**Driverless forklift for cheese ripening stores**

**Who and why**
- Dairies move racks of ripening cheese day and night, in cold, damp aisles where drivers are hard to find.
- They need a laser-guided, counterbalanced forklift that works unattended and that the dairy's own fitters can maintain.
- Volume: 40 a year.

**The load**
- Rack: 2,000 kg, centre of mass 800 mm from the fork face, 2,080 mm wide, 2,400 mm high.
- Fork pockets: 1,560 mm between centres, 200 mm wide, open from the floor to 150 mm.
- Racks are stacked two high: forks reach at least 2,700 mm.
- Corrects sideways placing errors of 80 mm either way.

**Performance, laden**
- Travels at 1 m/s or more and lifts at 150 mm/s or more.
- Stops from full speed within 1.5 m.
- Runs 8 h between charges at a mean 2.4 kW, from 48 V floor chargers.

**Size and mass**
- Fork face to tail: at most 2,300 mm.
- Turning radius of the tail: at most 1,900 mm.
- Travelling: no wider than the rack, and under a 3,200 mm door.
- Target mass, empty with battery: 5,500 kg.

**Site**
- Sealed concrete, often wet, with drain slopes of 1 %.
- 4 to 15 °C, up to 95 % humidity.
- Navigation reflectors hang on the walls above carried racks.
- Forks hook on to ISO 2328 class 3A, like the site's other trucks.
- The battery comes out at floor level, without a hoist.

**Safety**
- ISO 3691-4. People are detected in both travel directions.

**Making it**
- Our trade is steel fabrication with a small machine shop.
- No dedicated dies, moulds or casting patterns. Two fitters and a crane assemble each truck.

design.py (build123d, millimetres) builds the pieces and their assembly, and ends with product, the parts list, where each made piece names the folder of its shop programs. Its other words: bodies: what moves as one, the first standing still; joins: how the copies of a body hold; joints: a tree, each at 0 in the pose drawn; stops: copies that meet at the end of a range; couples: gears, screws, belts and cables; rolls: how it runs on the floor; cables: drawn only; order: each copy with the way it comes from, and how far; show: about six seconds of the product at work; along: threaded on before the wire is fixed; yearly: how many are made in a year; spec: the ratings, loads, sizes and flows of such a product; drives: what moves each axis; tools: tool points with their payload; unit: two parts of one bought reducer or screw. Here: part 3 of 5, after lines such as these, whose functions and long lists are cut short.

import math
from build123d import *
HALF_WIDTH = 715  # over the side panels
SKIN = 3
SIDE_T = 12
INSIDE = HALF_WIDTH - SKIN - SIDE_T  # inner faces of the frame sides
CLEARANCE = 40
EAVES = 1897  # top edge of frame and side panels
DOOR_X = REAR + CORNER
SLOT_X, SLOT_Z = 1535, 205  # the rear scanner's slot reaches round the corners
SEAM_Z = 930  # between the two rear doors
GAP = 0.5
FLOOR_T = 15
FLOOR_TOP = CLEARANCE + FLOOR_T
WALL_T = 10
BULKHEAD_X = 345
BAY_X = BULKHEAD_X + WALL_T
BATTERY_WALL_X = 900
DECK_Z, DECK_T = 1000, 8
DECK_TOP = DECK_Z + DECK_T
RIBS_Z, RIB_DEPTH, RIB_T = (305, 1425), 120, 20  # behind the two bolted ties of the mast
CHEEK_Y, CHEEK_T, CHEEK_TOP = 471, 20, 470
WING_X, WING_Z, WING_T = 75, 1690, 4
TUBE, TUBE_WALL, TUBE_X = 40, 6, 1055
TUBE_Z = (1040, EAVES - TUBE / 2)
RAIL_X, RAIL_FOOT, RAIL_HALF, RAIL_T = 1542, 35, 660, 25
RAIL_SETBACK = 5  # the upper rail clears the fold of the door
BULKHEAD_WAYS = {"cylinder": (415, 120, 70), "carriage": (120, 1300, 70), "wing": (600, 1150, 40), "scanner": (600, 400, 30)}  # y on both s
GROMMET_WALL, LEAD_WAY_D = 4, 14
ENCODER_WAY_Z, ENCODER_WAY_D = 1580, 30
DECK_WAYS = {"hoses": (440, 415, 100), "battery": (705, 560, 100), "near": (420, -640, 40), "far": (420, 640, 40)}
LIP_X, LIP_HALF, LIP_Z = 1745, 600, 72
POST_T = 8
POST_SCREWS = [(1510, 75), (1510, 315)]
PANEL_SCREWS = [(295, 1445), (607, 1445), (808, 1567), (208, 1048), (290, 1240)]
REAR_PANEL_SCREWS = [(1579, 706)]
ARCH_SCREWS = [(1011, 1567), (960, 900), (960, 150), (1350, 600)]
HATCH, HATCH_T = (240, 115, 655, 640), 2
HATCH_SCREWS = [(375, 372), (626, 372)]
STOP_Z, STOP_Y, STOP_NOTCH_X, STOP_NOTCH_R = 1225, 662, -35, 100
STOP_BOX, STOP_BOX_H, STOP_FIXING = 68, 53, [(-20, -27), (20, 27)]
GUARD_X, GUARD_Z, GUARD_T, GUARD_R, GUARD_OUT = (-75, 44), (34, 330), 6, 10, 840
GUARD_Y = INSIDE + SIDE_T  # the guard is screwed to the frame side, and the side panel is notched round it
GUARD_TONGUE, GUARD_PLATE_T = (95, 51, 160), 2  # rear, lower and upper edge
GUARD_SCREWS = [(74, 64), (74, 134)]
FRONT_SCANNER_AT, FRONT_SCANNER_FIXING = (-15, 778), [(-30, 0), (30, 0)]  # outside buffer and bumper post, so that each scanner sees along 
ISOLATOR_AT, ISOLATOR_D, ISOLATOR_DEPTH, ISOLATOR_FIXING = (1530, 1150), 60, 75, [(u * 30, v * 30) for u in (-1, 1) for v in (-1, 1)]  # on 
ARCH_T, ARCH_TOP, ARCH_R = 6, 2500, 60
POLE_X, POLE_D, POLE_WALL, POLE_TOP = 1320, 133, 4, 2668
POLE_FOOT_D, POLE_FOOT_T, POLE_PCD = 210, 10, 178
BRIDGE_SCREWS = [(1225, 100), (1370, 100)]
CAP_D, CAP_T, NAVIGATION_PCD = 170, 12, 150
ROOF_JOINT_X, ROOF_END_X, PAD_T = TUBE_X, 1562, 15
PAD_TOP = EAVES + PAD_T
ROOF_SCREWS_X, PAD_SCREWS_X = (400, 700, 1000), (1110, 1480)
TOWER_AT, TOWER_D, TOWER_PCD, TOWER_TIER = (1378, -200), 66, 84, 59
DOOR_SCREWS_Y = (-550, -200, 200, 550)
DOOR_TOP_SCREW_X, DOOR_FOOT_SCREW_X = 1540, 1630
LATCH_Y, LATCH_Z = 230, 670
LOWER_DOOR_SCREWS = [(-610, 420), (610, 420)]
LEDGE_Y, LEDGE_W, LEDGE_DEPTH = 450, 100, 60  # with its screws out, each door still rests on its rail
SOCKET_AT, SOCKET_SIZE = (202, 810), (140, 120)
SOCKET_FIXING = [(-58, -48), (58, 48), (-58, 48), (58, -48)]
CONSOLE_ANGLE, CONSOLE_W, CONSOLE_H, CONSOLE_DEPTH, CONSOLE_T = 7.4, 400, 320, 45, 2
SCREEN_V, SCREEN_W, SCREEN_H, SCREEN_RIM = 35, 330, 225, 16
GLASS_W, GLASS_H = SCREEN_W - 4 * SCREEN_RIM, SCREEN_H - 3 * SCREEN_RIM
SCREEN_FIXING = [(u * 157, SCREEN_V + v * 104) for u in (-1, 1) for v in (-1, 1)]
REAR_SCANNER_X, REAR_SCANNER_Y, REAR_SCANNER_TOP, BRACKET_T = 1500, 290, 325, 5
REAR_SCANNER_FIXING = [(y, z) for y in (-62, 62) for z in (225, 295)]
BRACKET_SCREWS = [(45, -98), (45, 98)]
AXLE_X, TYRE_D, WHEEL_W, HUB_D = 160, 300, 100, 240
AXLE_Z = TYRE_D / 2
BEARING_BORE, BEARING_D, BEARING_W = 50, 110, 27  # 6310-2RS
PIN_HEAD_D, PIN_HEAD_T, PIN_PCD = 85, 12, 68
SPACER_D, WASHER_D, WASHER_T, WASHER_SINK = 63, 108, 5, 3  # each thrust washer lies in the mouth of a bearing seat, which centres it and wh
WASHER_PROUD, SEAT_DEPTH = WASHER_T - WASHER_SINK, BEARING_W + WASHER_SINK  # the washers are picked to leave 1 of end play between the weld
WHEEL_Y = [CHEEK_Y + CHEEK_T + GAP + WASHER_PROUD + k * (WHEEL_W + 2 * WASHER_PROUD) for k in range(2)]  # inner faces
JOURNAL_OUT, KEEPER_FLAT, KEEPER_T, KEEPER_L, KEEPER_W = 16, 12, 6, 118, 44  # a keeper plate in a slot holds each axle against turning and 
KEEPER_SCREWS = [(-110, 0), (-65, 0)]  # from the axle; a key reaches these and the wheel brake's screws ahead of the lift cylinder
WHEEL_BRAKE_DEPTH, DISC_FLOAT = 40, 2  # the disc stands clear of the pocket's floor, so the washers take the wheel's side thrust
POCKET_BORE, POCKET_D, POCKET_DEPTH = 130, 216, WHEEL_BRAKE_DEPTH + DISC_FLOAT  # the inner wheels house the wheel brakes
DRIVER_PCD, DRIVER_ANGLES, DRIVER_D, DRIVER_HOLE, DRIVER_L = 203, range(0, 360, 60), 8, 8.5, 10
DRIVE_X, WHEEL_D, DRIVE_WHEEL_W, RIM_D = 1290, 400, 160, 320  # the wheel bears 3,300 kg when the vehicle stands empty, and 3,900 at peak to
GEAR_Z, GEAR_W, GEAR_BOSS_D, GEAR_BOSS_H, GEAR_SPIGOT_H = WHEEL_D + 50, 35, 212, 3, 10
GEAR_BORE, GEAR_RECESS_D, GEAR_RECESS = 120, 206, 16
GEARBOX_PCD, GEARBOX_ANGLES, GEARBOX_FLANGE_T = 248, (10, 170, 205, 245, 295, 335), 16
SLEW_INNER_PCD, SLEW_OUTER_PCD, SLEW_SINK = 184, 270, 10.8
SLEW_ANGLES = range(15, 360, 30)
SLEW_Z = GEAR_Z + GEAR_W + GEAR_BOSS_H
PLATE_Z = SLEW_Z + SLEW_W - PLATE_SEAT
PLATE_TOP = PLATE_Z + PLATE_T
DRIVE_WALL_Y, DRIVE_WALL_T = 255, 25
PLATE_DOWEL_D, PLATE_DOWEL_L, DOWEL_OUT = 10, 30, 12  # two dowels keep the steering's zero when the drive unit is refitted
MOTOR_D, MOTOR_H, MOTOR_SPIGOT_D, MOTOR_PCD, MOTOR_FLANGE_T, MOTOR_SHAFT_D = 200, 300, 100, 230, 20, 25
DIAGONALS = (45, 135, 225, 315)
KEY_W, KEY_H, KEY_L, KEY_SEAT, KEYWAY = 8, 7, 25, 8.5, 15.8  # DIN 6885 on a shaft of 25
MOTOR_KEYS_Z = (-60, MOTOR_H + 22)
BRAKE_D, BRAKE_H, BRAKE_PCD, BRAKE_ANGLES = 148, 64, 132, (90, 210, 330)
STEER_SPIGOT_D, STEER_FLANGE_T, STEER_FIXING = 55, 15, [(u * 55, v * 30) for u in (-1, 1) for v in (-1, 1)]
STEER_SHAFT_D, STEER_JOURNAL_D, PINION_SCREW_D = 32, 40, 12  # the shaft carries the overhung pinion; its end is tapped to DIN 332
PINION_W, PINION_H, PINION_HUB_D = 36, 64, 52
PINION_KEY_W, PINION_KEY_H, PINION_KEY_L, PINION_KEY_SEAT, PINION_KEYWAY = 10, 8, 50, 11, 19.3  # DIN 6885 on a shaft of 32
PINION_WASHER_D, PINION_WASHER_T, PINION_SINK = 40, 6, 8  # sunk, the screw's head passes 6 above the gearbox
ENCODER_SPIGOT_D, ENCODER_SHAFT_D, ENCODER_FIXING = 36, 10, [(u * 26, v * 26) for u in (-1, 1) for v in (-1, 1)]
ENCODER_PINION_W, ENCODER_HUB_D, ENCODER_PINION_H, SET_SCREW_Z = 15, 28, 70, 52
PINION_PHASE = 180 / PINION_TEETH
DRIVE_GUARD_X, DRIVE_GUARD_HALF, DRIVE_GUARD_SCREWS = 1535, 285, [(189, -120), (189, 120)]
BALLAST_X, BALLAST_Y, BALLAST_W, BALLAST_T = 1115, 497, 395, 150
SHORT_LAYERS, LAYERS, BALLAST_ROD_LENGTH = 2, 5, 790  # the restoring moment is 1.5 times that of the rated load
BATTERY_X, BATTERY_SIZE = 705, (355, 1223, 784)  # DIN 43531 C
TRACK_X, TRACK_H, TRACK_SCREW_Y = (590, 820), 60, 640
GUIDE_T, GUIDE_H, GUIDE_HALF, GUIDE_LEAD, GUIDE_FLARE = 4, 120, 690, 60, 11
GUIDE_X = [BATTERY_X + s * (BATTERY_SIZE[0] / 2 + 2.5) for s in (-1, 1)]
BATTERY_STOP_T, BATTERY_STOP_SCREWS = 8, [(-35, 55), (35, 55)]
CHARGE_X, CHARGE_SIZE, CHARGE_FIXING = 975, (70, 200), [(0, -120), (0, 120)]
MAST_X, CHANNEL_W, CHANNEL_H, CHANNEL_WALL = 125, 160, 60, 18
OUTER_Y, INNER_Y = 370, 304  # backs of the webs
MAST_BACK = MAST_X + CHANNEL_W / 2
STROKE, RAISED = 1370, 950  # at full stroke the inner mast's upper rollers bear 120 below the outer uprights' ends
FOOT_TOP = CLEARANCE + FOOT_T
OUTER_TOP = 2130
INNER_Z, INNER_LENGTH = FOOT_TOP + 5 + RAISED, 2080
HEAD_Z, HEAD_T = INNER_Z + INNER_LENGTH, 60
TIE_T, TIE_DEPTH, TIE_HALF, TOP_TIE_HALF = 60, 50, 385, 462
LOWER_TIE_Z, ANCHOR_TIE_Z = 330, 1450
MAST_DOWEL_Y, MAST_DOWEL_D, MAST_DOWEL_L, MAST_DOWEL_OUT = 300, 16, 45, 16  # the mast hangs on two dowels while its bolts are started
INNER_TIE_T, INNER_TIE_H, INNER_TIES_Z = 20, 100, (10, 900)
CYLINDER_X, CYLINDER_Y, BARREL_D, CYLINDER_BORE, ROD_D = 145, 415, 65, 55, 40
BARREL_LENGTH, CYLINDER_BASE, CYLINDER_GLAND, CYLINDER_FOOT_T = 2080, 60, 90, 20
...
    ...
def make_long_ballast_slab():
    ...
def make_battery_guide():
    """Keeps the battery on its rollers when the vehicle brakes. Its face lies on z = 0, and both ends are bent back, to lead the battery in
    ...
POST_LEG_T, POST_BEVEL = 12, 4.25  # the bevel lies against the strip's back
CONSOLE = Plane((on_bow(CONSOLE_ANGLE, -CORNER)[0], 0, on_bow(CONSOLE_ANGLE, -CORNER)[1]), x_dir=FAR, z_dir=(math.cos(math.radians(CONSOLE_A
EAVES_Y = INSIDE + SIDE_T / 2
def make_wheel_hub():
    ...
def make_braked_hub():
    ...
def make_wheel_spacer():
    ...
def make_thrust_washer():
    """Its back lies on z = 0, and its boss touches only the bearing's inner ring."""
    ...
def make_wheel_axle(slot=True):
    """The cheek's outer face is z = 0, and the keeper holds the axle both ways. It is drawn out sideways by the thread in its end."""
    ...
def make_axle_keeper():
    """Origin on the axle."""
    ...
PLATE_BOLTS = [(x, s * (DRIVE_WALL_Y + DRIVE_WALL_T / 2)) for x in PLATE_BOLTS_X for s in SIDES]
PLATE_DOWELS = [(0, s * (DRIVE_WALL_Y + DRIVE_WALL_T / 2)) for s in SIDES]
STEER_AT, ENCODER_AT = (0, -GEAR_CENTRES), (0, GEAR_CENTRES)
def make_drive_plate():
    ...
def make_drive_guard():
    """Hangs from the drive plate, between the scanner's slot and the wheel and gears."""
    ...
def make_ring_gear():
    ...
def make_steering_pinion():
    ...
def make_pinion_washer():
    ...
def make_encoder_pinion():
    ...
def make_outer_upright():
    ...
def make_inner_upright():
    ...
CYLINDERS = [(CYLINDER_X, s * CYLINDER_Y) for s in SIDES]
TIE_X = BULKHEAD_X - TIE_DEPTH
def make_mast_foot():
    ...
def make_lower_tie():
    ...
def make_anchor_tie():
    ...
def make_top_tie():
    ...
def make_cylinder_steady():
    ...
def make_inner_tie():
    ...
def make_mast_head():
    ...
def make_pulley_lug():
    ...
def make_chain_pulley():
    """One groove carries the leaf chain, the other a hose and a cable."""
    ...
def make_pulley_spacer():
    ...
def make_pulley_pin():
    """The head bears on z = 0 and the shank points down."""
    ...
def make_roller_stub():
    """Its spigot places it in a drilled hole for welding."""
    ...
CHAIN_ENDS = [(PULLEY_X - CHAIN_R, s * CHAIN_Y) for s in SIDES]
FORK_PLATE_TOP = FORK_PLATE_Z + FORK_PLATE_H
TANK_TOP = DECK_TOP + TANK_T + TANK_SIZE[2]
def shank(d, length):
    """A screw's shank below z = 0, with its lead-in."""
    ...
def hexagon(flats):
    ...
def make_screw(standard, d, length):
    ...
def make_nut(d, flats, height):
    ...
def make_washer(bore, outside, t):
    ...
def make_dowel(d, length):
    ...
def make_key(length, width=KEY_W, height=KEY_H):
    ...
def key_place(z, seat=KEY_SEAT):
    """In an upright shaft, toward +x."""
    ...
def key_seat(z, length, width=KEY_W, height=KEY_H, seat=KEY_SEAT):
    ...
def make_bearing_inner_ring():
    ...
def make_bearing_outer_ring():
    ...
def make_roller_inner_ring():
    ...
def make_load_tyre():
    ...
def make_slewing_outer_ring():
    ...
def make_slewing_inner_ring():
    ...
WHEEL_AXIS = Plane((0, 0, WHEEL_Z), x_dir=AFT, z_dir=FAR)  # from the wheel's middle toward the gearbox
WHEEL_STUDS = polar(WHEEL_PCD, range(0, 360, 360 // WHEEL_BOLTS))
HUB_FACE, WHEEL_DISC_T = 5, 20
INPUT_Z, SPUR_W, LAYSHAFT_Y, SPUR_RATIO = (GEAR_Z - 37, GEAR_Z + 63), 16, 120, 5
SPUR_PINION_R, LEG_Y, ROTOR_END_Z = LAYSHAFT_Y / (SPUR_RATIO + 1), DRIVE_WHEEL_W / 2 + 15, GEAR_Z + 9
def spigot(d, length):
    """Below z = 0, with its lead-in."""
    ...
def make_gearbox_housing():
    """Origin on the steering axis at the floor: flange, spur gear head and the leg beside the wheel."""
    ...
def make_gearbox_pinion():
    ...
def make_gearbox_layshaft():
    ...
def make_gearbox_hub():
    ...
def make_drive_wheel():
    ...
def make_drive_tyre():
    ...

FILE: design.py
def motor_case():
    """Flange with four ears, stator shell, slotted end cage and terminal block."""
    with BuildPart() as case:
        with BuildSketch():
            Circle(MOTOR_D / 2)
            with Locations(*polar(MOTOR_PCD - 14, DIAGONALS)):
                Circle(20)
            holes(CLEAR[10], polar(MOTOR_PCD, DIAGONALS))
        extrude(amount=MOTOR_FLANGE_T)
        boss(MOTOR_D - 12, MOTOR_FLANGE_T, MOTOR_H - 75)
        boss(MOTOR_D, MOTOR_H - 75, MOTOR_H)
        with Locations((0, 0, MOTOR_H - 40)), PolarLocations(MOTOR_D / 2, 18):
            Box(16, 14, 46, mode=CUT)
        block((-MOTOR_D / 2 - 30, -MOTOR_D / 2 + 12), (-45, 45), (MOTOR_H - 130, MOTOR_H - 85))
    return case.part


def make_traction_stator():
    with BuildPart() as stator:
        add(motor_case())
        spigot(MOTOR_SPIGOT_D - 0.04, 8)
        boss(111, 45, 215, mode=CUT)
        boss(MOTOR_SHAFT_D + 0.06, -8, MOTOR_H, mode=CUT)
        boss(6, MOTOR_H - 12, MOTOR_H, polar(BRAKE_PCD, BRAKE_ANGLES), CUT)
    return stator.part


def make_traction_rotor():
    with BuildPart() as rotor:
        boss(MOTOR_SHAFT_D + 0.015, ROTOR_END_Z - PLATE_TOP, MOTOR_H + 45)  # m6
        chamfer(rotor.edges().filter_by(GeomType.CIRCLE), 1)
        boss(110, 45.05, 214.95)
        for z in MOTOR_KEYS_Z:
            key_seat(z, KEY_L)
    return rotor.part


def make_brake_body():
    with BuildPart() as brake:
        boss(BRAKE_D, 0, BRAKE_H)
        chamfer(brake.edges().group_by(Axis.Z)[-1], 1.5)
        boss(BRAKE_D, 9, 19.1, mode=CUT)  # the disc runs between flange and armature
        boss(11, 0, 30, polar(BRAKE_PCD, BRAKE_ANGLES))
        boss(43, 0, BRAKE_H, mode=CUT)
        boss(6.4, 0, BRAKE_H, polar(BRAKE_PCD, BRAKE_ANGLES), CUT)
    return brake.part


def make_brake_disc():
    with BuildPart() as disc:
        boss(119, 9.05, 19.05)
        boss(42, 9.05, 35)
        boss(MOTOR_SHAFT_D, 9, 35, mode=CUT)
        block((0, KEYWAY), (-KEY_W / 2, KEY_W / 2), (9, 35), CUT)
    return disc.part


def make_wheel_brake_body():
    """Magnet body, springs and end plate; z = 0 is the wheel's inner face, and the body's back lies on the cheek."""
    bore, back = POCKET_BORE / 2 + 2, -GAP - WASHER_PROUD
    with BuildPart() as brake:
        revolve(lathe_section([(bore, back), (96, back), (96, 26), (73, 26), (73, 33), (96, 33), (96, WHEEL_BRAKE_DEPTH - 2), (bore, WHEEL_BRAKE_DEPTH - 2)]), Axis.Z)
        boss(10, back, back + 18, WHEEL_BRAKE_FIXING, CUT)
    return brake.part


def make_wheel_brake_disc():
    """Six pins in the hub drive it, and let it float."""
    rim = POCKET_D / 2 - 1
    with BuildPart() as disc:
        revolve(lathe_section([(75, 26.1), (rim, 26.1), (rim, WHEEL_BRAKE_DEPTH), (97, WHEEL_BRAKE_DEPTH), (97, 32.9), (75, 32.9)]), Axis.Z)
        boss(DRIVER_D, WHEEL_BRAKE_DEPTH, WHEEL_BRAKE_DEPTH + DRIVER_L, polar(DRIVER_PCD, DRIVER_ANGLES))
    return disc.part


def make_steering_motor():
    with BuildPart() as motor:
        with BuildSketch():
            RectangleRounded(140, 116, 12)
            holes(CLEAR[8], STEER_FIXING)
        extrude(amount=STEER_FLANGE_T)
        spigot(STEER_SPIGOT_D - 0.04, 12)
        revolve(lathe_section([(0, 15), (50, 15), (50, 45), (54, 50), (54, 140), (51, 140), (51, 275), (54, 275), (54, 295), (40, 295), (40, 330), (0, 330)]), Axis.Z)
        block((-75, -45), (-18, 18), (220, 270))
        boss(STEER_JOURNAL_D + 0.06, -12, 20, mode=CUT)
        boss(70.06, 20, 40, mode=CUT)
    return motor.part


STEER_SHOULDER = GEAR_Z + PINION_H - PLATE_TOP
STEER_KEY_Z, STEER_SHAFT_END = STEER_SHOULDER - (PINION_H - PINION_SINK) / 2, STEER_SHOULDER - PINION_H + PINION_SINK + 1
STEER_THREAD_END = STEER_SHAFT_END + 28


def make_steering_shaft():
    with BuildPart() as shaft:
        boss(70, 20.05, 39.95)
        boss(STEER_JOURNAL_D, STEER_SHOULDER, 21)
        boss(STEER_SHAFT_D - 0.02, STEER_SHAFT_END, STEER_SHOULDER)
        chamfer(shaft.edges().group_by(Axis.Z)[0], 1)
        boss(PINION_SCREW_D, STEER_SHAFT_END, STEER_THREAD_END, mode=CUT)
        key_seat(STEER_KEY_Z, PINION_KEY_L, PINION_KEY_W, PINION_KEY_H, PINION_KEY_SEAT)
    return shaft.part


def make_encoder_body():
    with BuildPart() as encoder:
        with BuildSketch():
            RectangleRounded(64, 64, 5)
            holes(CLEAR[5], ENCODER_FIXING)
        extrude(amount=8)
        spigot(ENCODER_SPIGOT_D - 0.04, 8)
        boss(58, 8, 60)
        boss(14, 60, 75)
        boss(ENCODER_SHAFT_D + 0.04, -8, 20, mode=CUT)
        boss(40.04, 20, 25, mode=CUT)
    return encoder.part


def make_encoder_shaft():
    with BuildPart() as shaft:
        boss(ENCODER_SHAFT_D - 0.02, -55, 21)
        chamfer(shaft.edges().group_by(Axis.Z)[0], 0.5)
        boss(40, 20.03, 24.97)
        block((4, 6), (-5, 5), (-55, -20), CUT)
    return shaft.part


# ---------------------------------------------------------------- bought hydraulics


def make_lift_barrel():
    with BuildPart() as barrel:
        with BuildSketch():
            panel(-62, -BARREL_D / 2, 10, BARREL_D / 2, 6)
            holes(CLEAR[12], CYLINDER_FIXING)
        extrude(amount=CYLINDER_FOOT_T)
        boss(BARREL_D, 0, BARREL_LENGTH)
        with BuildSketch(Plane.YZ):  # G 1/2 port, with the flow regulator behind it
            with Locations((0, BULKHEAD_WAYS["cylinder"][1] - FOOT_TOP - 15)):
                Circle(15)
        extrude(amount=60)
        boss(CYLINDER_BORE, CYLINDER_BASE, BARREL_LENGTH - CYLINDER_GLAND, mode=CUT)
        boss(ROD_D + 0.08, BARREL_LENGTH - CYLINDER_GLAND, BARREL_LENGTH, mode=CUT)
    return barrel.part


ROD_LENGTH = HEAD_Z - RAISED - FOOT_TOP - CYLINDER_BASE


def make_lift_rod():
    """Piston, stop sleeve and chromed rod."""
    with BuildPart() as rod:
        boss(CYLINDER_BORE - 0.08, 0, 60)
        boss(46, 60, BARREL_LENGTH - CYLINDER_GLAND - CYLINDER_BASE - STROKE)
        boss(ROD_D, 0, ROD_LENGTH)
        boss(16, ROD_LENGTH - 36, ROD_LENGTH, mode=CUT)
    return rod.part


def clevis(y, way):
    """Its pin stands at y, and its root lies that way along y."""
    boss(CLEVIS_D, -CLEVIS_W / 2, CLEVIS_W / 2, [(0, y)])
    block((-CLEVIS_D / 2, CLEVIS_D / 2), (y, y + way * CLEVIS_L), (-CLEVIS_W / 2, CLEVIS_W / 2))
    block((-CLEVIS_D, CLEVIS_D), (y - CLEVIS_THROAT, y + CLEVIS_THROAT), (-SHIFT_LUG_T / 2 - GAP, SHIFT_LUG_T / 2 + GAP), CUT)
    boss(CLEVIS_PIN_D, -CLEVIS_W / 2, CLEVIS_W / 2, [(0, y)], CUT)


def along_y(d, y0, y1, mode=Mode.ADD):
    with Locations(*facing(FAR, [(0, y0, 0)])):
        Cylinder(d / 2, y1 - y0, align=STANDING, mode=mode)


SHIFT_PORTS, SHIFT_PISTON = (75, 305), (68, 100)


def make_shift_barrel():
    with BuildPart() as barrel:
        along_y(SHIFT_BARREL_D, CLEVIS_L, SHIFT_CLOSED - CLEVIS_L - 30)
        clevis(0, 1)
        boss(21, -SHIFT_PORT_H, 0, [(0, y) for y in SHIFT_PORTS])
        along_y(SHIFT_BORE, SHIFT_PISTON[0], SHIFT_PISTON[1] + 2 * SHIFT, CUT)
        along_y(SHIFT_ROD_D + 0.08, SHIFT_PISTON[1], SHIFT_CLOSED, CUT)
    return barrel.part


def make_shift_rod():
    with BuildPart() as rod:
        along_y(SHIFT_BORE - 0.08, *SHIFT_PISTON)
        along_y(SHIFT_ROD_D, SHIFT_PISTON[1], SHIFT_CLOSED - CLEVIS_L)
        clevis(SHIFT_CLOSED, -1)
    return rod.part


def make_chain_anchor():
    with BuildPart() as anchor:
        shank(20, ANCHOR_SHANK)
        block((-15, 15), (-17, 17), (0, ANCHOR_HEAD))
        with Locations(*facing(FAR, [(0, 0, ANCHOR_HEAD - 18)])):
            Cylinder(5, 40)
    return anchor.part


def make_pump_motor():
    with BuildPart() as motor:
        add(motor_case())
        boss(10, 0, 20, PUMP_BOLTS, CUT)
    return motor.part


def make_gear_pump():
    with BuildPart() as pump:
        with BuildSketch():
            RectangleRounded(84, 88, 16)
        extrude(amount=-125)
        with BuildSketch():
            SlotOverall(130, 40)
            holes(CLEAR[10], PUMP_BOLTS)
        extrude(amount=-PUMP_FLANGE_T)
        with Locations(*facing(FAR, [(0, 0, -80)])):
            Cylinder(17, 130)  # suction and pressure port
    return pump.part


def make_valve_block():
    with BuildPart() as valves:
        with BuildSketch():
            Rectangle(150, 168)
            holes(CLEAR[8], VALVE_FIXING)
        extrude(amount=12)
        block((-75, 75), (-58, 58), (12, 110))
        boss(38, 110, 175, [(u * 40, v * 28) for u in SIDES for v in SIDES])  # coils: lowering, holding, shift left, shift right
    return valves.part


def tank_fitting(d, high, deep):
    with BuildPart() as fitting:
        boss(TANK_PCD + 20, 0, 8)
        boss(d, 8, high)
        fillet(fitting.edges().group_by(Axis.Z)[-1], 8)
        boss(70, -deep, 0)
        boss(CLEAR[6], 0, 8, polar(TANK_PCD, DIAGONALS), CUT)
    return fitting.part


def make_return_filter():
    return tank_fitting(84, 75, 190)


def make_filler_cap():
    return tank_fitting(76, 55, 90)


def make_tank_plug(spout):
    with BuildPart() as plug:
        boss(TANK_PORT_D, -12, 0)
        extrude(hexagon(32), amount=10)
        if spout:
            boss(25, 10, 40)
            boss(19, -12, 40, mode=CUT)
    return plug.part


# ---------------------------------------------------------------- bought electrics

BATTERY_CELLS = (2, 12)


def make_battery_tray():
    with BuildPart() as tray:
        Box(*BATTERY_SIZE, align=STANDING)
        with Locations((0, 0, 6)):
            Box(BATTERY_SIZE[0] - 12, BATTERY_SIZE[1] - 12, BATTERY_SIZE[2], align=STANDING, mode=CUT)
        with Locations(*facing(FAR, [(s * 90, 0, BATTERY_SIZE[2] - 35) for s in SIDES])):
            Cylinder(15, BATTERY_SIZE[1], mode=CUT)  # lifting holes
    return tray.part


def make_battery_cells():
    wide, long, top = BATTERY_SIZE[0] - 12, BATTERY_SIZE[1] - 12, BATTERY_SIZE[2] - 70
    with BuildPart() as cells:
        block((-wide / 2, wide / 2), (-long / 2, long / 2), (6, top - 20))
        with Locations((0, 0, top - 20)), GridLocations(wide / BATTERY_CELLS[0], long / BATTERY_CELLS[1], *BATTERY_CELLS):
            Box(wide / BATTERY_CELLS[0] - 4, long / BATTERY_CELLS[1] - 4, 20, align=STANDING)
            Cylinder(17, 42, align=STANDING)  # filler caps
        with Locations(*[(x, (k + 1 - BATTERY_CELLS[1] / 2) * long / BATTERY_CELLS[1], top) for k in range(BATTERY_CELLS[1] - 1) for x in ((-135, 35) if k % 2 else (-35, 135))]):
            Box(26, 110, 20, align=STANDING)  # links
    return cells.part


def make_battery_track():
    half = TRACK_SCREW_Y + 20
    with BuildPart() as track:
        extrude(Plane.XZ * channel_section(70, TRACK_H - 12, 5), amount=half, both=True)
        with Locations(*facing(AFT, [(0, y, TRACK_H - 25) for y in range(-560, 561, 140)])):
            Cylinder(25, 60)
        with BuildSketch(), Locations(*[(0, s * TRACK_SCREW_Y) for s in SIDES]):
            SlotOverall(CLEAR[8] + 4, CLEAR[8], rotation=90)
        extrude(amount=5, mode=CUT)
    return track.part


def make_charging_block():
    with BuildPart() as holder:
        with BuildSketch():
            RectangleRounded(CHARGE_SIZE[0] + 24, CHARGE_SIZE[1] + 70, 8)
            holes(CLEAR[8], CHARGE_FIXING)
        extrude(amount=12)
        with BuildSketch():
            RectangleRounded(*CHARGE_SIZE, 8)
        extrude(amount=-FLOOR_T)
        boss(12, -FLOOR_T, 12, [(0, s * 50) for s in SIDES], CUT)
    return holder.part


def make_charging_contact():
    with BuildPart() as contact:
        block((-28, 28), (-35, 35), (-FLOOR_T - 6, -FLOOR_T))
        boss(12, -FLOOR_T, 35)
    return contact.part

def make_battery_plug():
    with BuildPart() as plug:
        with BuildSketch():
            RectangleRounded(70, 128, 6)
            holes(CLEAR[6], PLUG_FIXING)
        extrude(amount=8)
        block((-60, 60), (-38, 38), (0, 45))
    return plug.part


ISOLATOR_STUDS = [(0, -16), (0, 16)]


def isolator_spindle(mode=Mode.ADD):
    boss(12, -24, 6, mode=mode)
    boss(20, -30, -24, mode=mode)


def make_isolator():
    """Its flange bears on z = 0, and its body points inward."""
    with BuildPart() as switch:
        with BuildSketch():
            RectangleRounded(76, 76, 6)
            holes(CLEAR[5], ISOLATOR_FIXING)
        extrude(amount=6)
        spigot(ISOLATOR_D, ISOLATOR_DEPTH)
        boss(18, -ISOLATOR_DEPTH - 16, -ISOLATOR_DEPTH, ISOLATOR_STUDS)
        isolator_spindle(CUT)
    return switch.part


def make_isolator_handle():
    with BuildPart() as handle:
        boss(56, 6, 14)
        isolator_spindle()
        with BuildSketch(Plane.XY.offset(14)):
            SlotOverall(56, 16, rotation=90)
        extrude(amount=20)
        drill(8, 16, facing(AFT, [(8, 14, 24)]))  # for a padlock
    return handle.part


def stud_pitch(width, studs):
    return 0.9 * (width - 4 * UNIT_EAR) / studs


def make_unit(name, studs=0, fins=0, modules=0):
    """A housing on its base plate, with power studs, cooling fins, or clip-on modules on a 35 mm rail."""
    (width, height), depth = UNITS[name][1:]
    half = width / 2 - 2 * UNIT_EAR
    with BuildPart() as unit:
        with BuildSketch():
            RectangleRounded(width, 35 if modules else height, 4)
            holes(CLEAR[5], unit_fixing(name))
        extrude(amount=6)
        if modules:
            block((-half, half), (-height / 2 + 4, height / 2 - 4), (6, depth - 6))
            with Locations((0, 0, 6)), GridLocations(2 * half / modules, 0, modules, 1):
                Box(2 * half / modules - 1.5, height, depth - 6, align=STANDING)
        else:
            with BuildSketch(Plane.XY.offset(6)):
                RectangleRounded(2 * half, height - 4, 8)
            extrude(amount=depth - 6)
        if fins:
            with Locations((0, 0, depth)), GridLocations(1.8 * half / fins, 0, fins, 1):
                Box(0.9 * half / fins, height, 24, mode=CUT)
        if studs:
            with Locations((0, -height / 4 if studs > 2 else 0, depth)), GridLocations(stud_pitch(width, studs), 0, studs, 1):
                Cylinder(9, 16, align=STANDING)
        if studs > 2:
            block((-30, 30), (height / 6, height / 6 + 24), (depth, depth + 16))  # signal socket
    return unit.part


def make_fan():
    with BuildPart() as fan:
        with BuildSketch():
            RectangleRounded(FAN_SIZE, FAN_SIZE, 5)
            Circle(FAN_SIZE / 2 - 3, mode=CUT)
            Circle(24)
            with PolarLocations(40, 7):
                Rectangle(38, 9, rotation=20)
            holes(CLEAR[4], FAN_FIXING)
        extrude(amount=FAN_DEPTH)
    return fan.part


def make_wire_encoder():
    with BuildPart() as encoder:
        with BuildSketch():
            panel(-25, -72, 75, 72, 5)
            holes(CLEAR[6], WIRE_FIXING)
        extrude(amount=6)
        block((-25, 60), (-45, 45), (6, 105))
        boss(14, 105, 125)
    return encoder.part


def make_junction_box():
    """Its back lies on z = 0; sketched in the vehicle's x and z."""
    with BuildPart() as box:
        with BuildSketch():
            panel(BOX_X[0], BOX_Z[0], BOX_X[1], BOX_Z[1], 8)
        extrude(amount=BOX_DEPTH)
        fillet(box.edges().group_by(Axis.Z)[-1], 4)
        wells = [(x, OUTER_TOP - 2 * TIE_T / 3) for x in BOX_SCREWS_X]
        boss(CLEAR[8], 0, 6, wells, CUT)
        boss(20, 6, BOX_DEPTH, wells, CUT)
    return box.part


def make_load_sensor():
    with BuildPart() as sensor:
        with BuildSketch():
            RectangleRounded(80, 40, 4)
            holes(CLEAR[5], SENSOR_FIXING)
        extrude(amount=6)
        block((-22, 22), (-25, 25), (0, 55))
        boss(20, -6, 0)
    return sensor.part


def make_distributor():
    with BuildPart() as box:
        with BuildSketch():
            RectangleRounded(80, 40, 4)
            holes(CLEAR[5], SENSOR_FIXING)
        extrude(amount=6)
        block((-24, 24), (-20, 20), (0, DISTRIBUTOR_DEPTH))
    return box.part


NAVIGATION_FLANGE_T = 18


def make_navigation_scanner():
    with BuildPart() as scanner:
        revolve(lathe_section([(0, -10), (20, -10), (20, 0), (CAP_D / 2, 0), (CAP_D / 2, NAVIGATION_FLANGE_T), (57, NAVIGATION_FLANGE_T), (45, 132), (40, 138), (0, 138)]), Axis.Z)
        boss(CLEAR[6], 0, NAVIGATION_FLANGE_T, polar(NAVIGATION_PCD, BRAKE_ANGLES), CUT)
    return scanner.part


def make_front_scanner():
    with BuildPart() as scanner:
        with BuildSketch():
            RectangleRounded(102, 105, 20)
        extrude(amount=92)
        chamfer(scanner.edges().group_by(Axis.Z)[0], 7)
        boss(5, 0, 10, FRONT_SCANNER_FIXING, CUT)
    return scanner.part


def make_front_scanner_window():
    with BuildPart() as hood:
        revolve(lathe_section([(0, 92), (38, 92), (47, 140), (47, 152), (0, 152)]), Axis.Z)
    return hood.part


def make_rear_scanner():
    """Hangs head down, so that its beam passes through the slot over the bumper."""
    with BuildPart() as scanner:
        with BuildSketch(Plane.XY.offset(SLOT_Z)) as plan:
            panel(0, -77.5, 155, 77.5)
            fillet(plan.vertices().group_by(Axis.X)[-1], 55)
        extrude(amount=REAR_SCANNER_TOP - SLOT_Z)
        drill(6, 10, facing(FORE, [(0, y, z) for y, z in REAR_SCANNER_FIXING]))
    return scanner.part


def make_rear_scanner_window():
    with BuildPart() as hood:
        with Locations((90, 0, SLOT_Z)):
            Cone(62, 48, 65, align=HANGING)
    return hood.part


TOWER_BASE_H, TOWER_ROD_D = 13, 6
TOWER_TOP = TOWER_BASE_H + 4 * TOWER_TIER


def make_tower_base():
    with BuildPart() as base:
        boss(TOWER_PCD + 14, 0, 5)
        boss(TOWER_D, 5, TOWER_BASE_H)
        boss(CLEAR[5], 0, 5, polar(TOWER_PCD, DIAGONALS), CUT)
        boss(TOWER_ROD_D, TOWER_BASE_H, TOWER_TOP)  # the tiers are strung on a centre bolt
        boss(2 * TOWER_ROD_D, TOWER_TOP, TOWER_TOP + 2)
    return base.part


def make_tower_tier():
    with BuildPart() as tier:
        Cylinder(TOWER_D / 2, TOWER_TIER, align=STANDING)
        chamfer(tier.edges().filter_by(GeomType.CIRCLE), 1.5)
        boss(TOWER_ROD_D + 0.1, 0, TOWER_TIER, mode=CUT)
    return tier.part


def make_antenna():
    with BuildPart() as antenna:
        revolve(lathe_section([(0, -PAD_T), (8, -PAD_T), (8, 0), (15, 0), (13, 20), (7, 35), (5, 172), (0, 175)]), Axis.Z)
    return antenna.part


def make_grommet(bore):
    """The flange bears on z = 0, and the sleeve is a little larger than its hole."""
    with BuildPart() as grommet:
        boss(bore + 2 * GROMMET_WALL + 0.6, -WALL_T - 2, 0)
        boss(bore + 4 * GROMMET_WALL, 0, 3)
        boss(bore, -WALL_T - 2, 3, mode=CUT)
    return grommet.part


def make_roof_gland():
    with BuildPart() as gland:
        boss(16, -10, 0)
        extrude(hexagon(20), amount=20)
        boss(7, -10, 20, mode=CUT)
    return gland.part


def make_stop_box():
    with BuildPart() as box:
        with BuildSketch():
            RectangleRounded(STOP_BOX, STOP_BOX, 6)
        extrude(amount=STOP_BOX_H)
        boss(CLEAR[4], 0, 4, STOP_FIXING, CUT)
        boss(10, 4, STOP_BOX_H, STOP_FIXING, CUT)
    return box.part


def mushroom():
    return lathe_section([(0, 0), (15, 0), (15, 11), (10, 11), (10, 20), (20, 20), (20, 33), (14, 38), (0, 39)])


def make_stop_head():
    with BuildPart() as head:
        revolve(mushroom(), Axis.Z)
    return head.part


def make_panel_device(kind):
    """A 22 mm stop button, key switch or push button: head above z = 0, thread and contact block below."""
    with BuildPart() as device:
        boss(22, -14, 0)
        block((-7, 7), (-7, 7), (-50, -14))
        if kind == "stop":
            revolve(mushroom(), Axis.Z)
        else:
            boss(29.5, 0, 11)
            boss(22, 11, 14)
        if kind == "key":
            block((-1.2, 1.2), (-11, 11), (14, 38))
    return device.part


def make_screen_bezel():
    with BuildPart() as bezel:
        with BuildSketch():
            with Locations((0, SCREEN_V)):
                RectangleRounded(SCREEN_W, SCREEN_H, 5)
            holes(CLEAR[4], SCREEN_FIXING)
        extrude(amount=6)
        with BuildSketch():
            with Locations((0, SCREEN_V)):
                RectangleRounded(SCREEN_W - 2 * SCREEN_RIM, SCREEN_H - 2 * SCREEN_RIM, 3)
        extrude(amount=-45)
        with Locations((0, SCREEN_V, 4)):
            Box(GLASS_W + 3, GLASS_H + 3, 2, align=STANDING, mode=CUT)
    return bezel.part


def make_screen_glass():
    with BuildPart() as glass:
        with Locations((0, SCREEN_V, 4)):
            Box(GLASS_W, GLASS_H, 2, align=STANDING)
    return glass.part


def make_service_socket():
    with BuildPart() as socket:
        with BuildSketch():
            RectangleRounded(*SOCKET_SIZE, 6)
            holes(CLEAR[4], SOCKET_FIXING)
        extrude(amount=5)
        block((-38, 38), (-28, 28), (-35, 9))
    return socket.part


# ---------------------------------------------------------------- places


def lengthwise(inner, t):
    """Near and far place of a plate that is sketched in x and z, its inner face that far from the middle."""
    return [Plane.XZ.offset(inner).location, Plane.XZ.offset(-inner - t).location]


def crosswise(x):
    """Place of a plate that is sketched in y and z."""
    return Plane.YZ.offset(x).location


def sideways(way, x, y, z):
    return Plane((x, y, z), x_dir=AFT, z_dir=(0, way, 0)).location


def on_sides(y, points):
    return [sideways(s, x, s * y, z) for s in SIDES for x, z in points]


def on_top(z, points):
    return [Pos(x, y, z) for x, y in points]


def under(z, points):
    return [Pos(x, y, z) * FLIP for x, y in points]


def both_faces(places, width, depth):
    """Places that deep in both sides of a wheel or pulley, their z axes inward."""
    return [place * side for place in places for side in (Pos(0, 0, depth), Pos(0, 0, width - depth) * FLIP)]


def on(places, z, points=((0, 0),)):
    """Points at height z of pieces that stand at those places."""
    return [place * Pos(u, v, z) for place in places for u, v in points]


FLIP = Rot(180, 0, 0)
DRIVE = Pos(DRIVE_X, 0, 0)
DRIVE_WHEEL = DRIVE * WHEEL_AXIS.location
MOTOR = DRIVE * Pos(0, 0, PLATE_TOP)
STEERING_MOTOR, ENCODER = MOTOR * Pos(*STEER_AT), MOTOR * Pos(*ENCODER_AT)
MESH = Rot(0, 0, PINION_PHASE)
STEERING_PINION, ENCODER_PINION = [DRIVE * Pos(*at, GEAR_Z) * MESH for at in (STEER_AT, ENCODER_AT)]
WHEELS = [sideways(s, AXLE_X, s * y, AXLE_Z) for s in SIDES for y in WHEEL_Y]
BRAKED_WHEELS, FREE_WHEELS = WHEELS[::2], WHEELS[1::2]
AXLES = on_sides(CHEEK_Y + CHEEK_T, [AXLE_AT])
KEEPERS = [sideways(-s, AXLE_X, s * CHEEK_Y, AXLE_Z) for s in SIDES]
PULLEYS = [sideways(s, PULLEY_X, s * (PULLEY_Y - PULLEY_W / 2), PULLEY_Z) for s in SIDES]
LUG_Y = (PULLEY_Y - LUG_GAP / 2 - LUG_T, PULLEY_Y + LUG_GAP / 2)
PULLEY_PINS = [sideways(-s, PULLEY_X, s * LUG_Y[0], PULLEY_Z) for s in SIDES]
STUBS = on_sides(INNER_Y, [(MAST_X, INNER_Z + ROLLER_Z + z) for z in ROLLER_ROWS]) + on_sides(CARRIAGE_Y + CARRIAGE_T, [(MAST_X, CARRIAGE_ROLLER_Z + z) for z in CARRIAGE_ROWS])
BARRELS = on_top(FOOT_TOP, CYLINDERS)
STEADIES = on_top(OUTER_TOP, CYLINDERS)
CHAIN_ANCHORS = on_top(ANCHOR_TIE_Z + TIE_T, [(PULLEY_X + CHAIN_R, s * CHAIN_Y) for s in SIDES]) + on_top(ANCHOR_PLATE_Z + CARRIAGE_T, CHAIN_ENDS)
CLAMPS = [Plane((x, s * HOSE_Y, z), x_dir=(0, s, 0), z_dir=way).location
          for x, z, way in ((BULKHEAD_X, CLAMP_Z, FORE), (TIE_X, ANCHOR_TIE_Z + TIE_T / 2, FORE), (CLAMP_X, ANCHOR_PLATE_Z + CARRIAGE_T, UP)) for s in SIDES]
BARS = [Pos(BAR_X, 0, BAR_TOP), Pos(BAR_X, 0, BAR_BOTTOM) * FLIP]
PADS = on(BARS, 0, [(0, s * PAD_Y) for s in SIDES])
SHIFT_RAILS = [Pos(BAR_X, 0, SHIFT_HIGH) * FLIP * Rot(0, 0, 90), Pos(BAR_X, 0, SHIFT_LOW) * Rot(0, 0, 90)]
CLEVIS_PINS = on_top(SHIFT_Z + CLEVIS_W / 2, [(SHIFT_CYLINDER_X, y) for y in (BARREL_EYE_Y, ROD_EYE_Y)])
SHIFT_CYLINDER = Pos(SHIFT_CYLINDER_X, BARREL_EYE_Y, SHIFT_Z)
FORKS = on_top(FORK_Z, [(FORK_X, s * FORK_Y) for s in SIDES])
BACKREST_FACE = crosswise(SHIFT_BACK + BACKREST_T)
JUNCTION_BOX = Plane.XZ.offset(TOP_TIE_HALF).location
WIRE_ENCODER = Pos(WIRE_X, 0, ANCHOR_TIE_Z + TIE_T)
SLABS = [[Pos(BALLAST_X, s * BALLAST_Y, FLOOR_TOP + k * BALLAST_T) for k in layers for s in SIDES] for layers in (range(SHORT_LAYERS), range(SHORT_LAYERS, LAYERS))]
BALLAST_TOP = FLOOR_TOP + LAYERS * BALLAST_T
GUIDES = [Plane((x, 0, FLOOR_TOP + GUIDE_H / 2), x_dir=FAR, z_dir=way).location for x, way in zip(GUIDE_X, (FORE, AFT))]
RAILS_Z = (LATCH_Z - RAIL_T / 2, SEAM_Z + 2 * SKIN)
LEDGES = [Pos(DOOR_X - SKIN, s * LEDGE_Y, z + RAIL_T + GAP) for z in RAILS_Z for s in SIDES]
CLINCH_NUTS = [*[place * FLIP for place in on_sides(HALF_WIDTH - SKIN, HATCH_SCREWS)], *under(EAVES - SKIN, [(DOOR_TOP_SCREW_X, y) for y in DOOR_SCREWS_Y]),
               *[place * FLIP for place in on([crosswise(DOOR_X)], -SKIN, LOWER_DOOR_SCREWS)]]
ISOLATOR = sideways(1, ISOLATOR_AT[0], HALF_WIDTH, ISOLATOR_AT[1])
BATTERY = Pos(BATTERY_X, 0, FLOOR_TOP + TRACK_H)
BATTERY_STOPS = [Pos(BATTERY_X, s * BATTERY_SIZE[1] / 2, FLOOR_TOP) * Rot(0, 0, 90 - 90 * s) for s in SIDES]
CHARGER = Pos(CHARGE_X, 0, FLOOR_TOP)
TANK = Pos(*TANK_AT, DECK_TOP)
TANK_ENDS = [TANK * Pos(0, 0, TANK_T) * place for place in lengthwise(TANK_SIZE[1] / 2 - TANK_END_T - 6, TANK_END_T)]
TANK_PORTS = [TANK * place for place in on_sides(TANK_SIZE[1] / 2 - 6, [(0, TANK_T + TANK_PORT_Z)])]
TANK_FITTINGS = on_top(TANK_TOP + TANK_BOSS_T, about(TANK_AT, [(0, FILTER_Y), (0, FILLER_Y)]))
PUMP = Pos(*PUMP_AT, PUMP_TOP) * Rot(0, 0, 180)
CONTROL_FACE = crosswise(CONTROL_X + CONTROL_T)
UNIT_PLACE = {name: CONTROL_FACE * Pos(*unit[0]) for name, unit in UNITS.items()}
BOARD = CONTROL_FACE * Pos(*BOARD_AT, STANDOFF_H)
REAR_SCANNER = Pos(REAR_SCANNER_X, REAR_SCANNER_Y, 0)
FRONT_SCANNERS = on_top(GUARD_Z[0] + GUARD_T, [(FRONT_SCANNER_AT[0], s * FRONT_SCANNER_AT[1]) for s in SIDES])
STOP_BOXES = [Plane((WING_X, s * STOP_Y, STOP_Z), x_dir=NEAR, z_dir=FORE).location for s in SIDES]
CONSOLE_FACE = CONSOLE.offset(CONSOLE_T).location
SOCKET = crosswise(DOOR_X) * Pos(*SOCKET_AT)
TOWER = Pos(*TOWER_AT, PAD_TOP)
BRIDGE_UNDER = ARCH_TOP - ARCH_T

# Each set of screws: standard, thread, length, places
SCREWS = {
    "Keeper screw": ("ISO4762", 8, 20, on(KEEPERS, KEEPER_T, KEEPER_SCREWS)),
    "Wheel brake screw": ("ISO4762", 10, 35, on(KEEPERS, 0, WHEEL_BRAKE_FIXING)),
    "Isolator screw": ("ISO4762", 5, 16, on([ISOLATOR], 6, ISOLATOR_FIXING)),
    "Slewing ring screw": ("ISO4762", 10, 40, under(SLEW_Z + SLEW_SINK, about((DRIVE_X, 0), polar(SLEW_OUTER_PCD, SLEW_ANGLES)))),
    "Ring gear screw": ("ISO4762", 10, 45, under(GEAR_Z + GEAR_RECESS, about((DRIVE_X, 0), polar(SLEW_INNER_PCD, SLEW_ANGLES)))),
    "Gearbox screw": ("ISO4762", 12, 40, under(GEAR_Z - GEARBOX_FLANGE_T, about((DRIVE_X, 0), polar(GEARBOX_PCD, GEARBOX_ANGLES)))),
    "Wheel bolt": ("ISO4017", 14, 40, [place * FLIP for place in on([DRIVE_WHEEL], HUB_FACE - WHEEL_DISC_T, WHEEL_STUDS)]),
    "Traction motor screw": ("ISO4762", 10, 35, on([MOTOR], MOTOR_FLANGE_T, polar(MOTOR_PCD, DIAGONALS))),
    "Brake screw": ("ISO4762", 6, 75, on([MOTOR], MOTOR_H + BRAKE_H, polar(BRAKE_PCD, BRAKE_ANGLES))),
    "Steering motor screw": ("ISO4762", 8, 30, on([STEERING_MOTOR], STEER_FLANGE_T, STEER_FIXING)),
    "Pinion screw": ("ISO4762", PINION_SCREW_D, 25, [STEERING_PINION * Pos(0, 0, PINION_SINK - PINION_WASHER_T) * FLIP]),
    "Encoder screw": ("ISO4762", 5, 16, on([ENCODER], 8, ENCODER_FIXING)),
    "Set screw": ("ISO4026", 5, 10, [ENCODER_PINION * facing(AFT, [(ENCODER_HUB_D / 2, 0, SET_SCREW_Z)])[0]]),
    "Drive plate bolt": ("ISO4762", 12, 40, on([MOTOR], 0, PLATE_BOLTS)),
    "Drive guard screw": ("ISO4762", 6, 12, on([MOTOR], SKIN, DRIVE_GUARD_SCREWS)),
    "Ballast rod": ("ROD", 16, BALLAST_ROD_LENGTH, on_top(CLEARANCE + BALLAST_ROD_LENGTH, BALLAST_TIES)),
    "Track screw": ("ISO4762", 8, 20, on_top(FLOOR_TOP + 5, TRACK_SCREWS)),
    "Battery stop screw": ("ISO4762", 10, 20, on_top(FLOOR_TOP + BATTERY_STOP_T, STOP_SCREWS)),
    "Charging block screw": ("ISO4762", 8, 25, on([CHARGER], 12, CHARGE_FIXING)),
    "Bracket screw": ("ISO4762", 8, 20, on([REAR_SCANNER], FLOOR_TOP + BRACKET_T, BRACKET_SCREWS)),
    "Rear scanner screw": ("ISO7380", 6, 12, facing(FORE, [(REAR_SCANNER_X - BRACKET_T, REAR_SCANNER_Y + y, z) for y, z in REAR_SCANNER_FIXING])),
    "Tank screw": ("ISO4762", 8, 12, on([TANK], TANK_T, TANK_SCREWS)),
    "Tank fitting screw": ("ISO4762", 6, 16, on(TANK_FITTINGS, 8, polar(TANK_PCD, DIAGONALS))),
    "Mount screw": ("ISO4762", 8, 12, on_top(DECK_TOP + MOUNT_H + PUMP_BRACKET_T, about(PUMP_AT, PUMP_MOUNTS))),
    "Gear pump screw": ("ISO4762", 10, 30, [place * FLIP for place in on([PUMP], -PUMP_FLANGE_T, PUMP_BOLTS)]),
    "Pump screw": ("ISO4762", 10, 40, on([PUMP], MOTOR_FLANGE_T, polar(MOTOR_PCD, DIAGONALS))),
    "Valve block screw": ("ISO4762", 8, 20, on_top(DECK_TOP + 12, about(VALVE_AT, VALVE_FIXING))),
    "Plug screw": ("ISO4762", 6, 16, on_top(DECK_TOP + 8, about(PLUG_AT, PLUG_FIXING))),
    "Pulley pin screw": ("ISO4762", 8, 30, on(PULLEY_PINS, PIN_HEAD_T, PIN_SCREWS)),
    "Pad screw": ("ISO7380", 6, 12, on(PADS, PAD_SLEEVE_H)),
    "Cylinder foot screw": ("ISO4762", 12, 40, on(BARRELS, CYLINDER_FOOT_T, CYLINDER_FIXING)),
    "Steady screw": ("ISO7380", 8, 20, on(STEADIES, STEADY_T, STEADY_FIXING)),
    "Clamp screw": ("ISO4762", 6, 50, on(CLAMPS, CLAMP_H, [(CLAMP_SCREW, 0)])),
    "Rod screw": ("ISO4762", 16, 90, on_top(HEAD_Z + HEAD_T, CYLINDERS)),
    "Wire encoder screw": ("ISO4762", 6, 16, on([WIRE_ENCODER], 6, WIRE_FIXING)),
    "Junction box screw": ("ISO4762", 8, 20, on([JUNCTION_BOX], 6, [(x, OUTER_TOP - 2 * TIE_T / 3) for x in BOX_SCREWS_X])),
    "Mast bolt": ("ISO4017", 20, 40, on([crosswise(BAY_X)], 0, MAST_BOLTS)),
    "Fork stop screw": ("ISO4762", 10, 20, on_top(FORK_PLATE_TOP, [(FORK_PLATE_X + LIP_T / 2, s * FORK_STOP_Y) for s in SIDES])),
    "Backrest screw": ("ISO4762", 12, 25, on([BACKREST_FACE], 0, BACKREST_SCREWS)),
    "Sensor screw": ("ISO4762", 5, 12, on([BACKREST_FACE], 6, about(SENSOR_AT, SENSOR_FIXING) + about(DISTRIBUTOR_AT, SENSOR_FIXING))),
    "Unit screw": ("ISO4762", 5, 12, [place for name in UNITS for place in on([UNIT_PLACE[name]], 6, unit_fixing(name))]),
    "Fan screw": ("ISO4762", 4, 45, on([CONTROL_FACE], FAN_DEPTH, about(FAN_AT, FAN_FIXING))),
    "Board screw": ("ISO4762", 3, 6, on([BOARD], BOARD_T, BOARD_FIXING)),
    "Control plate screw": ("ISO4762", 6, 12, on([CONTROL_FACE], 0, CONTROL_SCREWS)),
    "Stop box screw": ("ISO4762", 4, 10, on(STOP_BOXES, 4, STOP_FIXING)),
    "Corner post screw": ("ISO4762", 6, 20, [sideways(-s, x, s * (INSIDE - POST_LEG_T), z) for s in SIDES for x, z in CORNER_POST_SCREWS]),
    "Panel screw": ("ISO7380", 8, 12, on_sides(HALF_WIDTH, PANEL_SCREWS + REAR_PANEL_SCREWS)),
    "Hatch screw": ("ISO7380", 6, 10, on_sides(HALF_WIDTH + HATCH_T, HATCH_SCREWS)),
    "Front scanner screw": ("ISO7380", 5, 12, [place * FLIP for place in on(FRONT_SCANNERS, -GUARD_T, FRONT_SCANNER_FIXING)]),
    "Guard screw": ("ISO7380", 8, 20, on_sides(GUARD_Y + GUARD_T + GUARD_PLATE_T, GUARD_SCREWS)),
    "Roof screw": ("ISO7380", 6, 12, on_top(EAVES + SKIN, [(x, s * EAVES_Y) for x in ROOF_SCREWS_X for s in SIDES])),
    "Scanner deck screw": ("ISO7380", 6, 25, on_top(PAD_TOP, [(x, s * EAVES_Y) for x in PAD_SCREWS_X for s in SIDES])),
    "Pole screw": ("ISO4762", 8, 25, on_top(PAD_TOP + POLE_FOOT_T, about((POLE_X, 0), polar(POLE_PCD, DIAGONALS)))),
    "Navigation scanner screw": ("ISO4762", 6, 30, on_top(POLE_TOP + CAP_T + NAVIGATION_FLANGE_T, about((POLE_X, 0), polar(NAVIGATION_PCD, BRAKE_ANGLES)))),
    "Tower screw": ("ISO4762", 5, 16, on([TOWER], 5, polar(TOWER_PCD, DIAGONALS))),
    "Arch screw": ("ISO7380", 8, 20, on_sides(HALF_WIDTH + ARCH_T, ARCH_SCREWS)),
    "Bridge screw": ("ISO7380", 8, 16, on_top(ARCH_TOP, [(x, s * y) for x, y in BRIDGE_SCREWS for s in SIDES])),
    "Bumper post screw": ("ISO7380", 8, 30, on_sides(HALF_WIDTH + ARCH_T + POST_T, POST_SCREWS)),
    "Screen screw": ("ISO7380", 4, 10, on([CONSOLE_FACE], 6, SCREEN_FIXING)),
    "Door top screw": ("ISO7380", 6, 25, on_top(PAD_TOP, [(DOOR_TOP_SCREW_X, y) for y in DOOR_SCREWS_Y])),
    "Door foot screw": ("ISO4762", 6, 16, under(SEAM_Z + SKIN, [(DOOR_FOOT_SCREW_X, y) for y in DOOR_SCREWS_Y])),
    "Socket screw": ("ISO7380", 4, 10, on([SOCKET], 5, SOCKET_FIXING)),
    "Lower door screw": ("ISO7380", 6, 10, on([crosswise(DOOR_X)], 0, LOWER_DOOR_SCREWS)),
}
# Every screw is set with medium thread lock, except those that come out for service, have a lock nut, or bear on plastics that it would crack
DRY_SCREWS = ("Hatch screw", "Panel screw", "Door top screw", "Door foot screw", "Battery stop screw", "Pump screw", "Board screw", "Fan screw", "Stop box screw", "Tower screw", "Socket screw", "Isolator screw")

GROMMETS = [  # the wall, the bore, the flange's place and the way it faces
    *[("Bulkhead-1", bore, (BULKHEAD_X, s * y, z), FORE) for y, z, bore in BULKHEAD_WAYS.values() for s in SIDES],
    ("Bulkhead-1", ENCODER_WAY_D, (BULKHEAD_X, 0, ENCODER_WAY_Z), FORE),
    *[("Deck-1", bore, (x, y, DECK_TOP), UP) for x, y, bore in DECK_WAYS.values()],
    *[("Control plate-1", bore, (CONTROL_X, y, z), FORE) for y, z, bore in CONTROL_WAYS.values()],
    ("Near wing-1", LEAD_WAY_D, (WING_WAY[0], -WING_WAY[1], EAVES), UP),
    *[(f"Wheel cheek-{k}", LEAD_WAY_D, (WHEEL_BRAKE_WAY[0], s * CHEEK_Y, WHEEL_BRAKE_WAY[1]), (0, -s, 0)) for k, s in enumerate(SIDES, 1)],
    ("Carriage cheek-1", CHEEK_WAY_D, (CHEEK_WAY[0], -CARRIAGE_Y - CARRIAGE_T, CHEEK_WAY[1]), NEAR),
]
GROMMET_BORES = sorted({seat[1] for seat in GROMMETS})


def grommet_seats(bore):
    return [(wall, facing(way, [at])[0]) for wall, d, at, way in GROMMETS if d == bore]


def grommets(bore):
    return copies(make_grommet(bore), [place for wall, place in grommet_seats(bore)])


def copies(piece, places):
    return [place * piece for place in places]


def screws(name):
    *size, places = SCREWS[name]
    return copies(make_screw(*size), places)


if __name__ == "__main__":
    assembly = Compound(children=[
        Pos(0, 0, CLEARANCE) * make_floor(),  # Floor-1
        *copies(make_frame_side(), lengthwise(INSIDE, SIDE_T)),  # Frame side
        crosswise(BULKHEAD_X) * make_bulkhead(),  # Bulkhead-1
        crosswise(BATTERY_WALL_X) * make_battery_wall(),  # Battery wall-1
        Pos(0, 0, DECK_Z) * make_deck(),  # Deck-1
        *copies(make_mast_rib(), [Pos(BAY_X, 0, z) for z in RIBS_Z]),  # Mast rib
        *copies(make_battery_guide(), GUIDES),  # Battery guide
        *copies(make_wheel_cheek(), lengthwise(CHEEK_Y, CHEEK_T)),  # Wheel cheek
        Location() * make_near_wing(),  # Near wing-1

        Location() * make_far_wing(),  # Far wing-1
        *copies(make_drive_wall(), lengthwise(DRIVE_WALL_Y, DRIVE_WALL_T)),  # Drive wall
        *copies(make_cross_tube(), [Pos(TUBE_X, 0, z) for z in TUBE_Z]),  # Cross tube
        *copies(make_rear_rail(), [Pos(0, 0, RAILS_Z[0]), Pos(-RAIL_SETBACK, 0, RAILS_Z[1])]),  # Rear rail
        Pos(0, 0, CLEARANCE) * make_bumper(),  # Bumper-1
        Pos(0, 0, LIP_Z) * make_bumper_lip(),  # Bumper lip-1
        *copies(make_short_ballast_slab(), SLABS[0]),  # Short ballast slab
        *copies(make_long_ballast_slab(), SLABS[1]),  # Long ballast slab
        *copies(make_washer(17, 50, 3), on_top(BALLAST_TOP, BALLAST_TIES)),  # Ballast washer
        *copies(make_nut(16, HEXAGON[16][0], NUT_H[16]), on_top(BALLAST_TOP + 3, BALLAST_TIES)),  # Ballast nut
        *copies(make_braked_hub(), BRAKED_WHEELS),  # Braked hub
        *copies(make_wheel_hub(), FREE_WHEELS),  # Wheel hub
        *copies(make_wheel_brake_body(), BRAKED_WHEELS),  # Wheel brake body
        *copies(make_wheel_brake_disc(), BRAKED_WHEELS),  # Wheel brake disc
        *copies(make_load_tyre(), WHEELS),  # Load tyre
        *copies(make_bearing_inner_ring(), both_faces(WHEELS, WHEEL_W, WASHER_SINK)),  # Wheel bearing inner ring
        *copies(make_bearing_outer_ring(), both_faces(WHEELS, WHEEL_W, WASHER_SINK)),  # Wheel bearing outer ring
        *copies(make_wheel_spacer(), on(WHEELS, SEAT_DEPTH)),  # Wheel spacer
        *copies(make_thrust_washer(), both_faces(WHEELS, WHEEL_W, -WASHER_PROUD) + both_faces(PULLEYS, PULLEY_W, -WASHER_PROUD)),  # Thrust washer
        *copies(make_wheel_axle(), AXLES),  # Wheel axle
        *copies(make_axle_keeper(), KEEPERS),  # Axle keeper
        *copies(make_dowel(PLATE_DOWEL_D, PLATE_DOWEL_L), on([DRIVE], PLATE_Z + DOWEL_OUT - PLATE_DOWEL_L, PLATE_DOWELS)),  # Drive plate dowel
        DRIVE * Pos(0, 0, PLATE_Z) * make_drive_plate(),  # Drive plate-1
        Location() * make_drive_guard(),  # Drive guard-1
        DRIVE * Pos(0, 0, SLEW_Z) * make_slewing_outer_ring(),  # Slewing bearing outer ring-1
        DRIVE * Pos(0, 0, SLEW_Z) * make_slewing_inner_ring(),  # Slewing bearing inner ring-1
        DRIVE * Pos(0, 0, GEAR_Z) * make_ring_gear(),  # Ring gear-1
        DRIVE * make_gearbox_housing(),  # Gearbox housing-1
        DRIVE * make_gearbox_pinion(),  # Gearbox pinion-1
        DRIVE * Pos(0, LAYSHAFT_Y, 0) * make_gearbox_layshaft(),  # Gearbox layshaft-1
        DRIVE_WHEEL * make_gearbox_hub(),  # Gearbox hub-1
        DRIVE_WHEEL * make_drive_wheel(),  # Drive wheel-1
        DRIVE_WHEEL * Pos(0, 0, -DRIVE_WHEEL_W / 2) * make_drive_tyre(),  # Drive tyre-1
        MOTOR * make_traction_stator(),  # Traction motor stator-1
        MOTOR * make_traction_rotor(),  # Traction motor rotor-1
        MOTOR * Pos(0, 0, MOTOR_H) * make_brake_body(),  # Brake body-1
        MOTOR * Pos(0, 0, MOTOR_H) * make_brake_disc(),  # Brake disc-1
        *copies(make_key(KEY_L), [MOTOR * key_place(z).location for z in MOTOR_KEYS_Z]),  # Key
        STEERING_MOTOR * MESH * key_place(STEER_KEY_Z, PINION_KEY_SEAT).location * make_key(PINION_KEY_L, PINION_KEY_W, PINION_KEY_H),  # Pinion key-1
        STEERING_MOTOR * make_steering_motor(),  # Steering motor-1
        STEERING_MOTOR * MESH * make_steering_shaft(),  # Steering motor shaft-1
        STEERING_PINION * make_steering_pinion(),  # Steering pinion-1
        STEERING_PINION * Pos(0, 0, PINION_SINK) * FLIP * make_pinion_washer(),  # Pinion washer-1
        ENCODER * make_encoder_body(),  # Steering encoder-1
        ENCODER * MESH * make_encoder_shaft(),  # Steering encoder shaft-1
        ENCODER_PINION * make_encoder_pinion(),  # Encoder pinion-1
        Pos(0, 0, CLEARANCE) * make_mast_foot(),  # Mast foot-1
        *copies(make_outer_upright(), [Pos(MAST_X, s * OUTER_Y, FOOT_TOP) * Rot(0, 0, 90 + 90 * s) for s in SIDES]),  # Outer upright
        Pos(0, 0, LOWER_TIE_Z) * make_lower_tie(),  # Lower tie-1
        Pos(0, 0, ANCHOR_TIE_Z) * make_anchor_tie(),  # Anchor tie-1
        *copies(make_dowel(MAST_DOWEL_D, MAST_DOWEL_L), on([crosswise(BULKHEAD_X)], MAST_DOWEL_OUT - MAST_DOWEL_L, MAST_DOWELS)),  # Mast dowel
        Pos(0, 0, OUTER_TOP - TIE_T) * make_top_tie(),  # Top tie-1
        *copies(make_lift_barrel(), BARRELS),  # Lift cylinder barrel
        *copies(make_lift_rod(), on_top(HEAD_Z - ROD_LENGTH, CYLINDERS)),  # Lift cylinder rod
        *copies(make_cylinder_steady(), STEADIES),  # Cylinder steady
        WIRE_ENCODER * make_wire_encoder(),  # Height encoder-1
        JUNCTION_BOX * make_junction_box(),  # Junction box-1
        *copies(make_inner_upright(), [Pos(MAST_X, s * INNER_Y, INNER_Z) * Rot(0, 0, 90 + 90 * s) for s in SIDES]),  # Inner upright
        *copies(make_inner_tie(), [Pos(MAST_BACK, 0, INNER_Z + z) for z in INNER_TIES_Z]),  # Inner tie
        Pos(0, 0, HEAD_Z) * make_mast_head(),  # Mast head-1
        *copies(make_pulley_lug(), [Pos(PULLEY_X, 0, PULLEY_Z) * place for y in LUG_Y for place in lengthwise(y, LUG_T)]),  # Pulley lug
        *copies(make_chain_pulley(), PULLEYS),  # Chain pulley
        *copies(make_bearing_inner_ring(), both_faces(PULLEYS, PULLEY_W, WASHER_SINK)),  # Pulley bearing inner ring
        *copies(make_bearing_outer_ring(), both_faces(PULLEYS, PULLEY_W, WASHER_SINK)),  # Pulley bearing outer ring
        *copies(make_pulley_spacer(), on(PULLEYS, SEAT_DEPTH)),  # Pulley spacer
        *copies(make_pulley_pin(), PULLEY_PINS),  # Pulley pin
        *copies(make_roller_stub(), STUBS),  # Roller stub
        *copies(make_washer(BEARING_BORE + 0.1, 62, SHIM_T), on(STUBS, STUB_BASE)),  # Roller shim
        *copies(make_roller_inner_ring(), on(STUBS, STUB_BASE + SHIM_T)),  # Guide roller inner ring
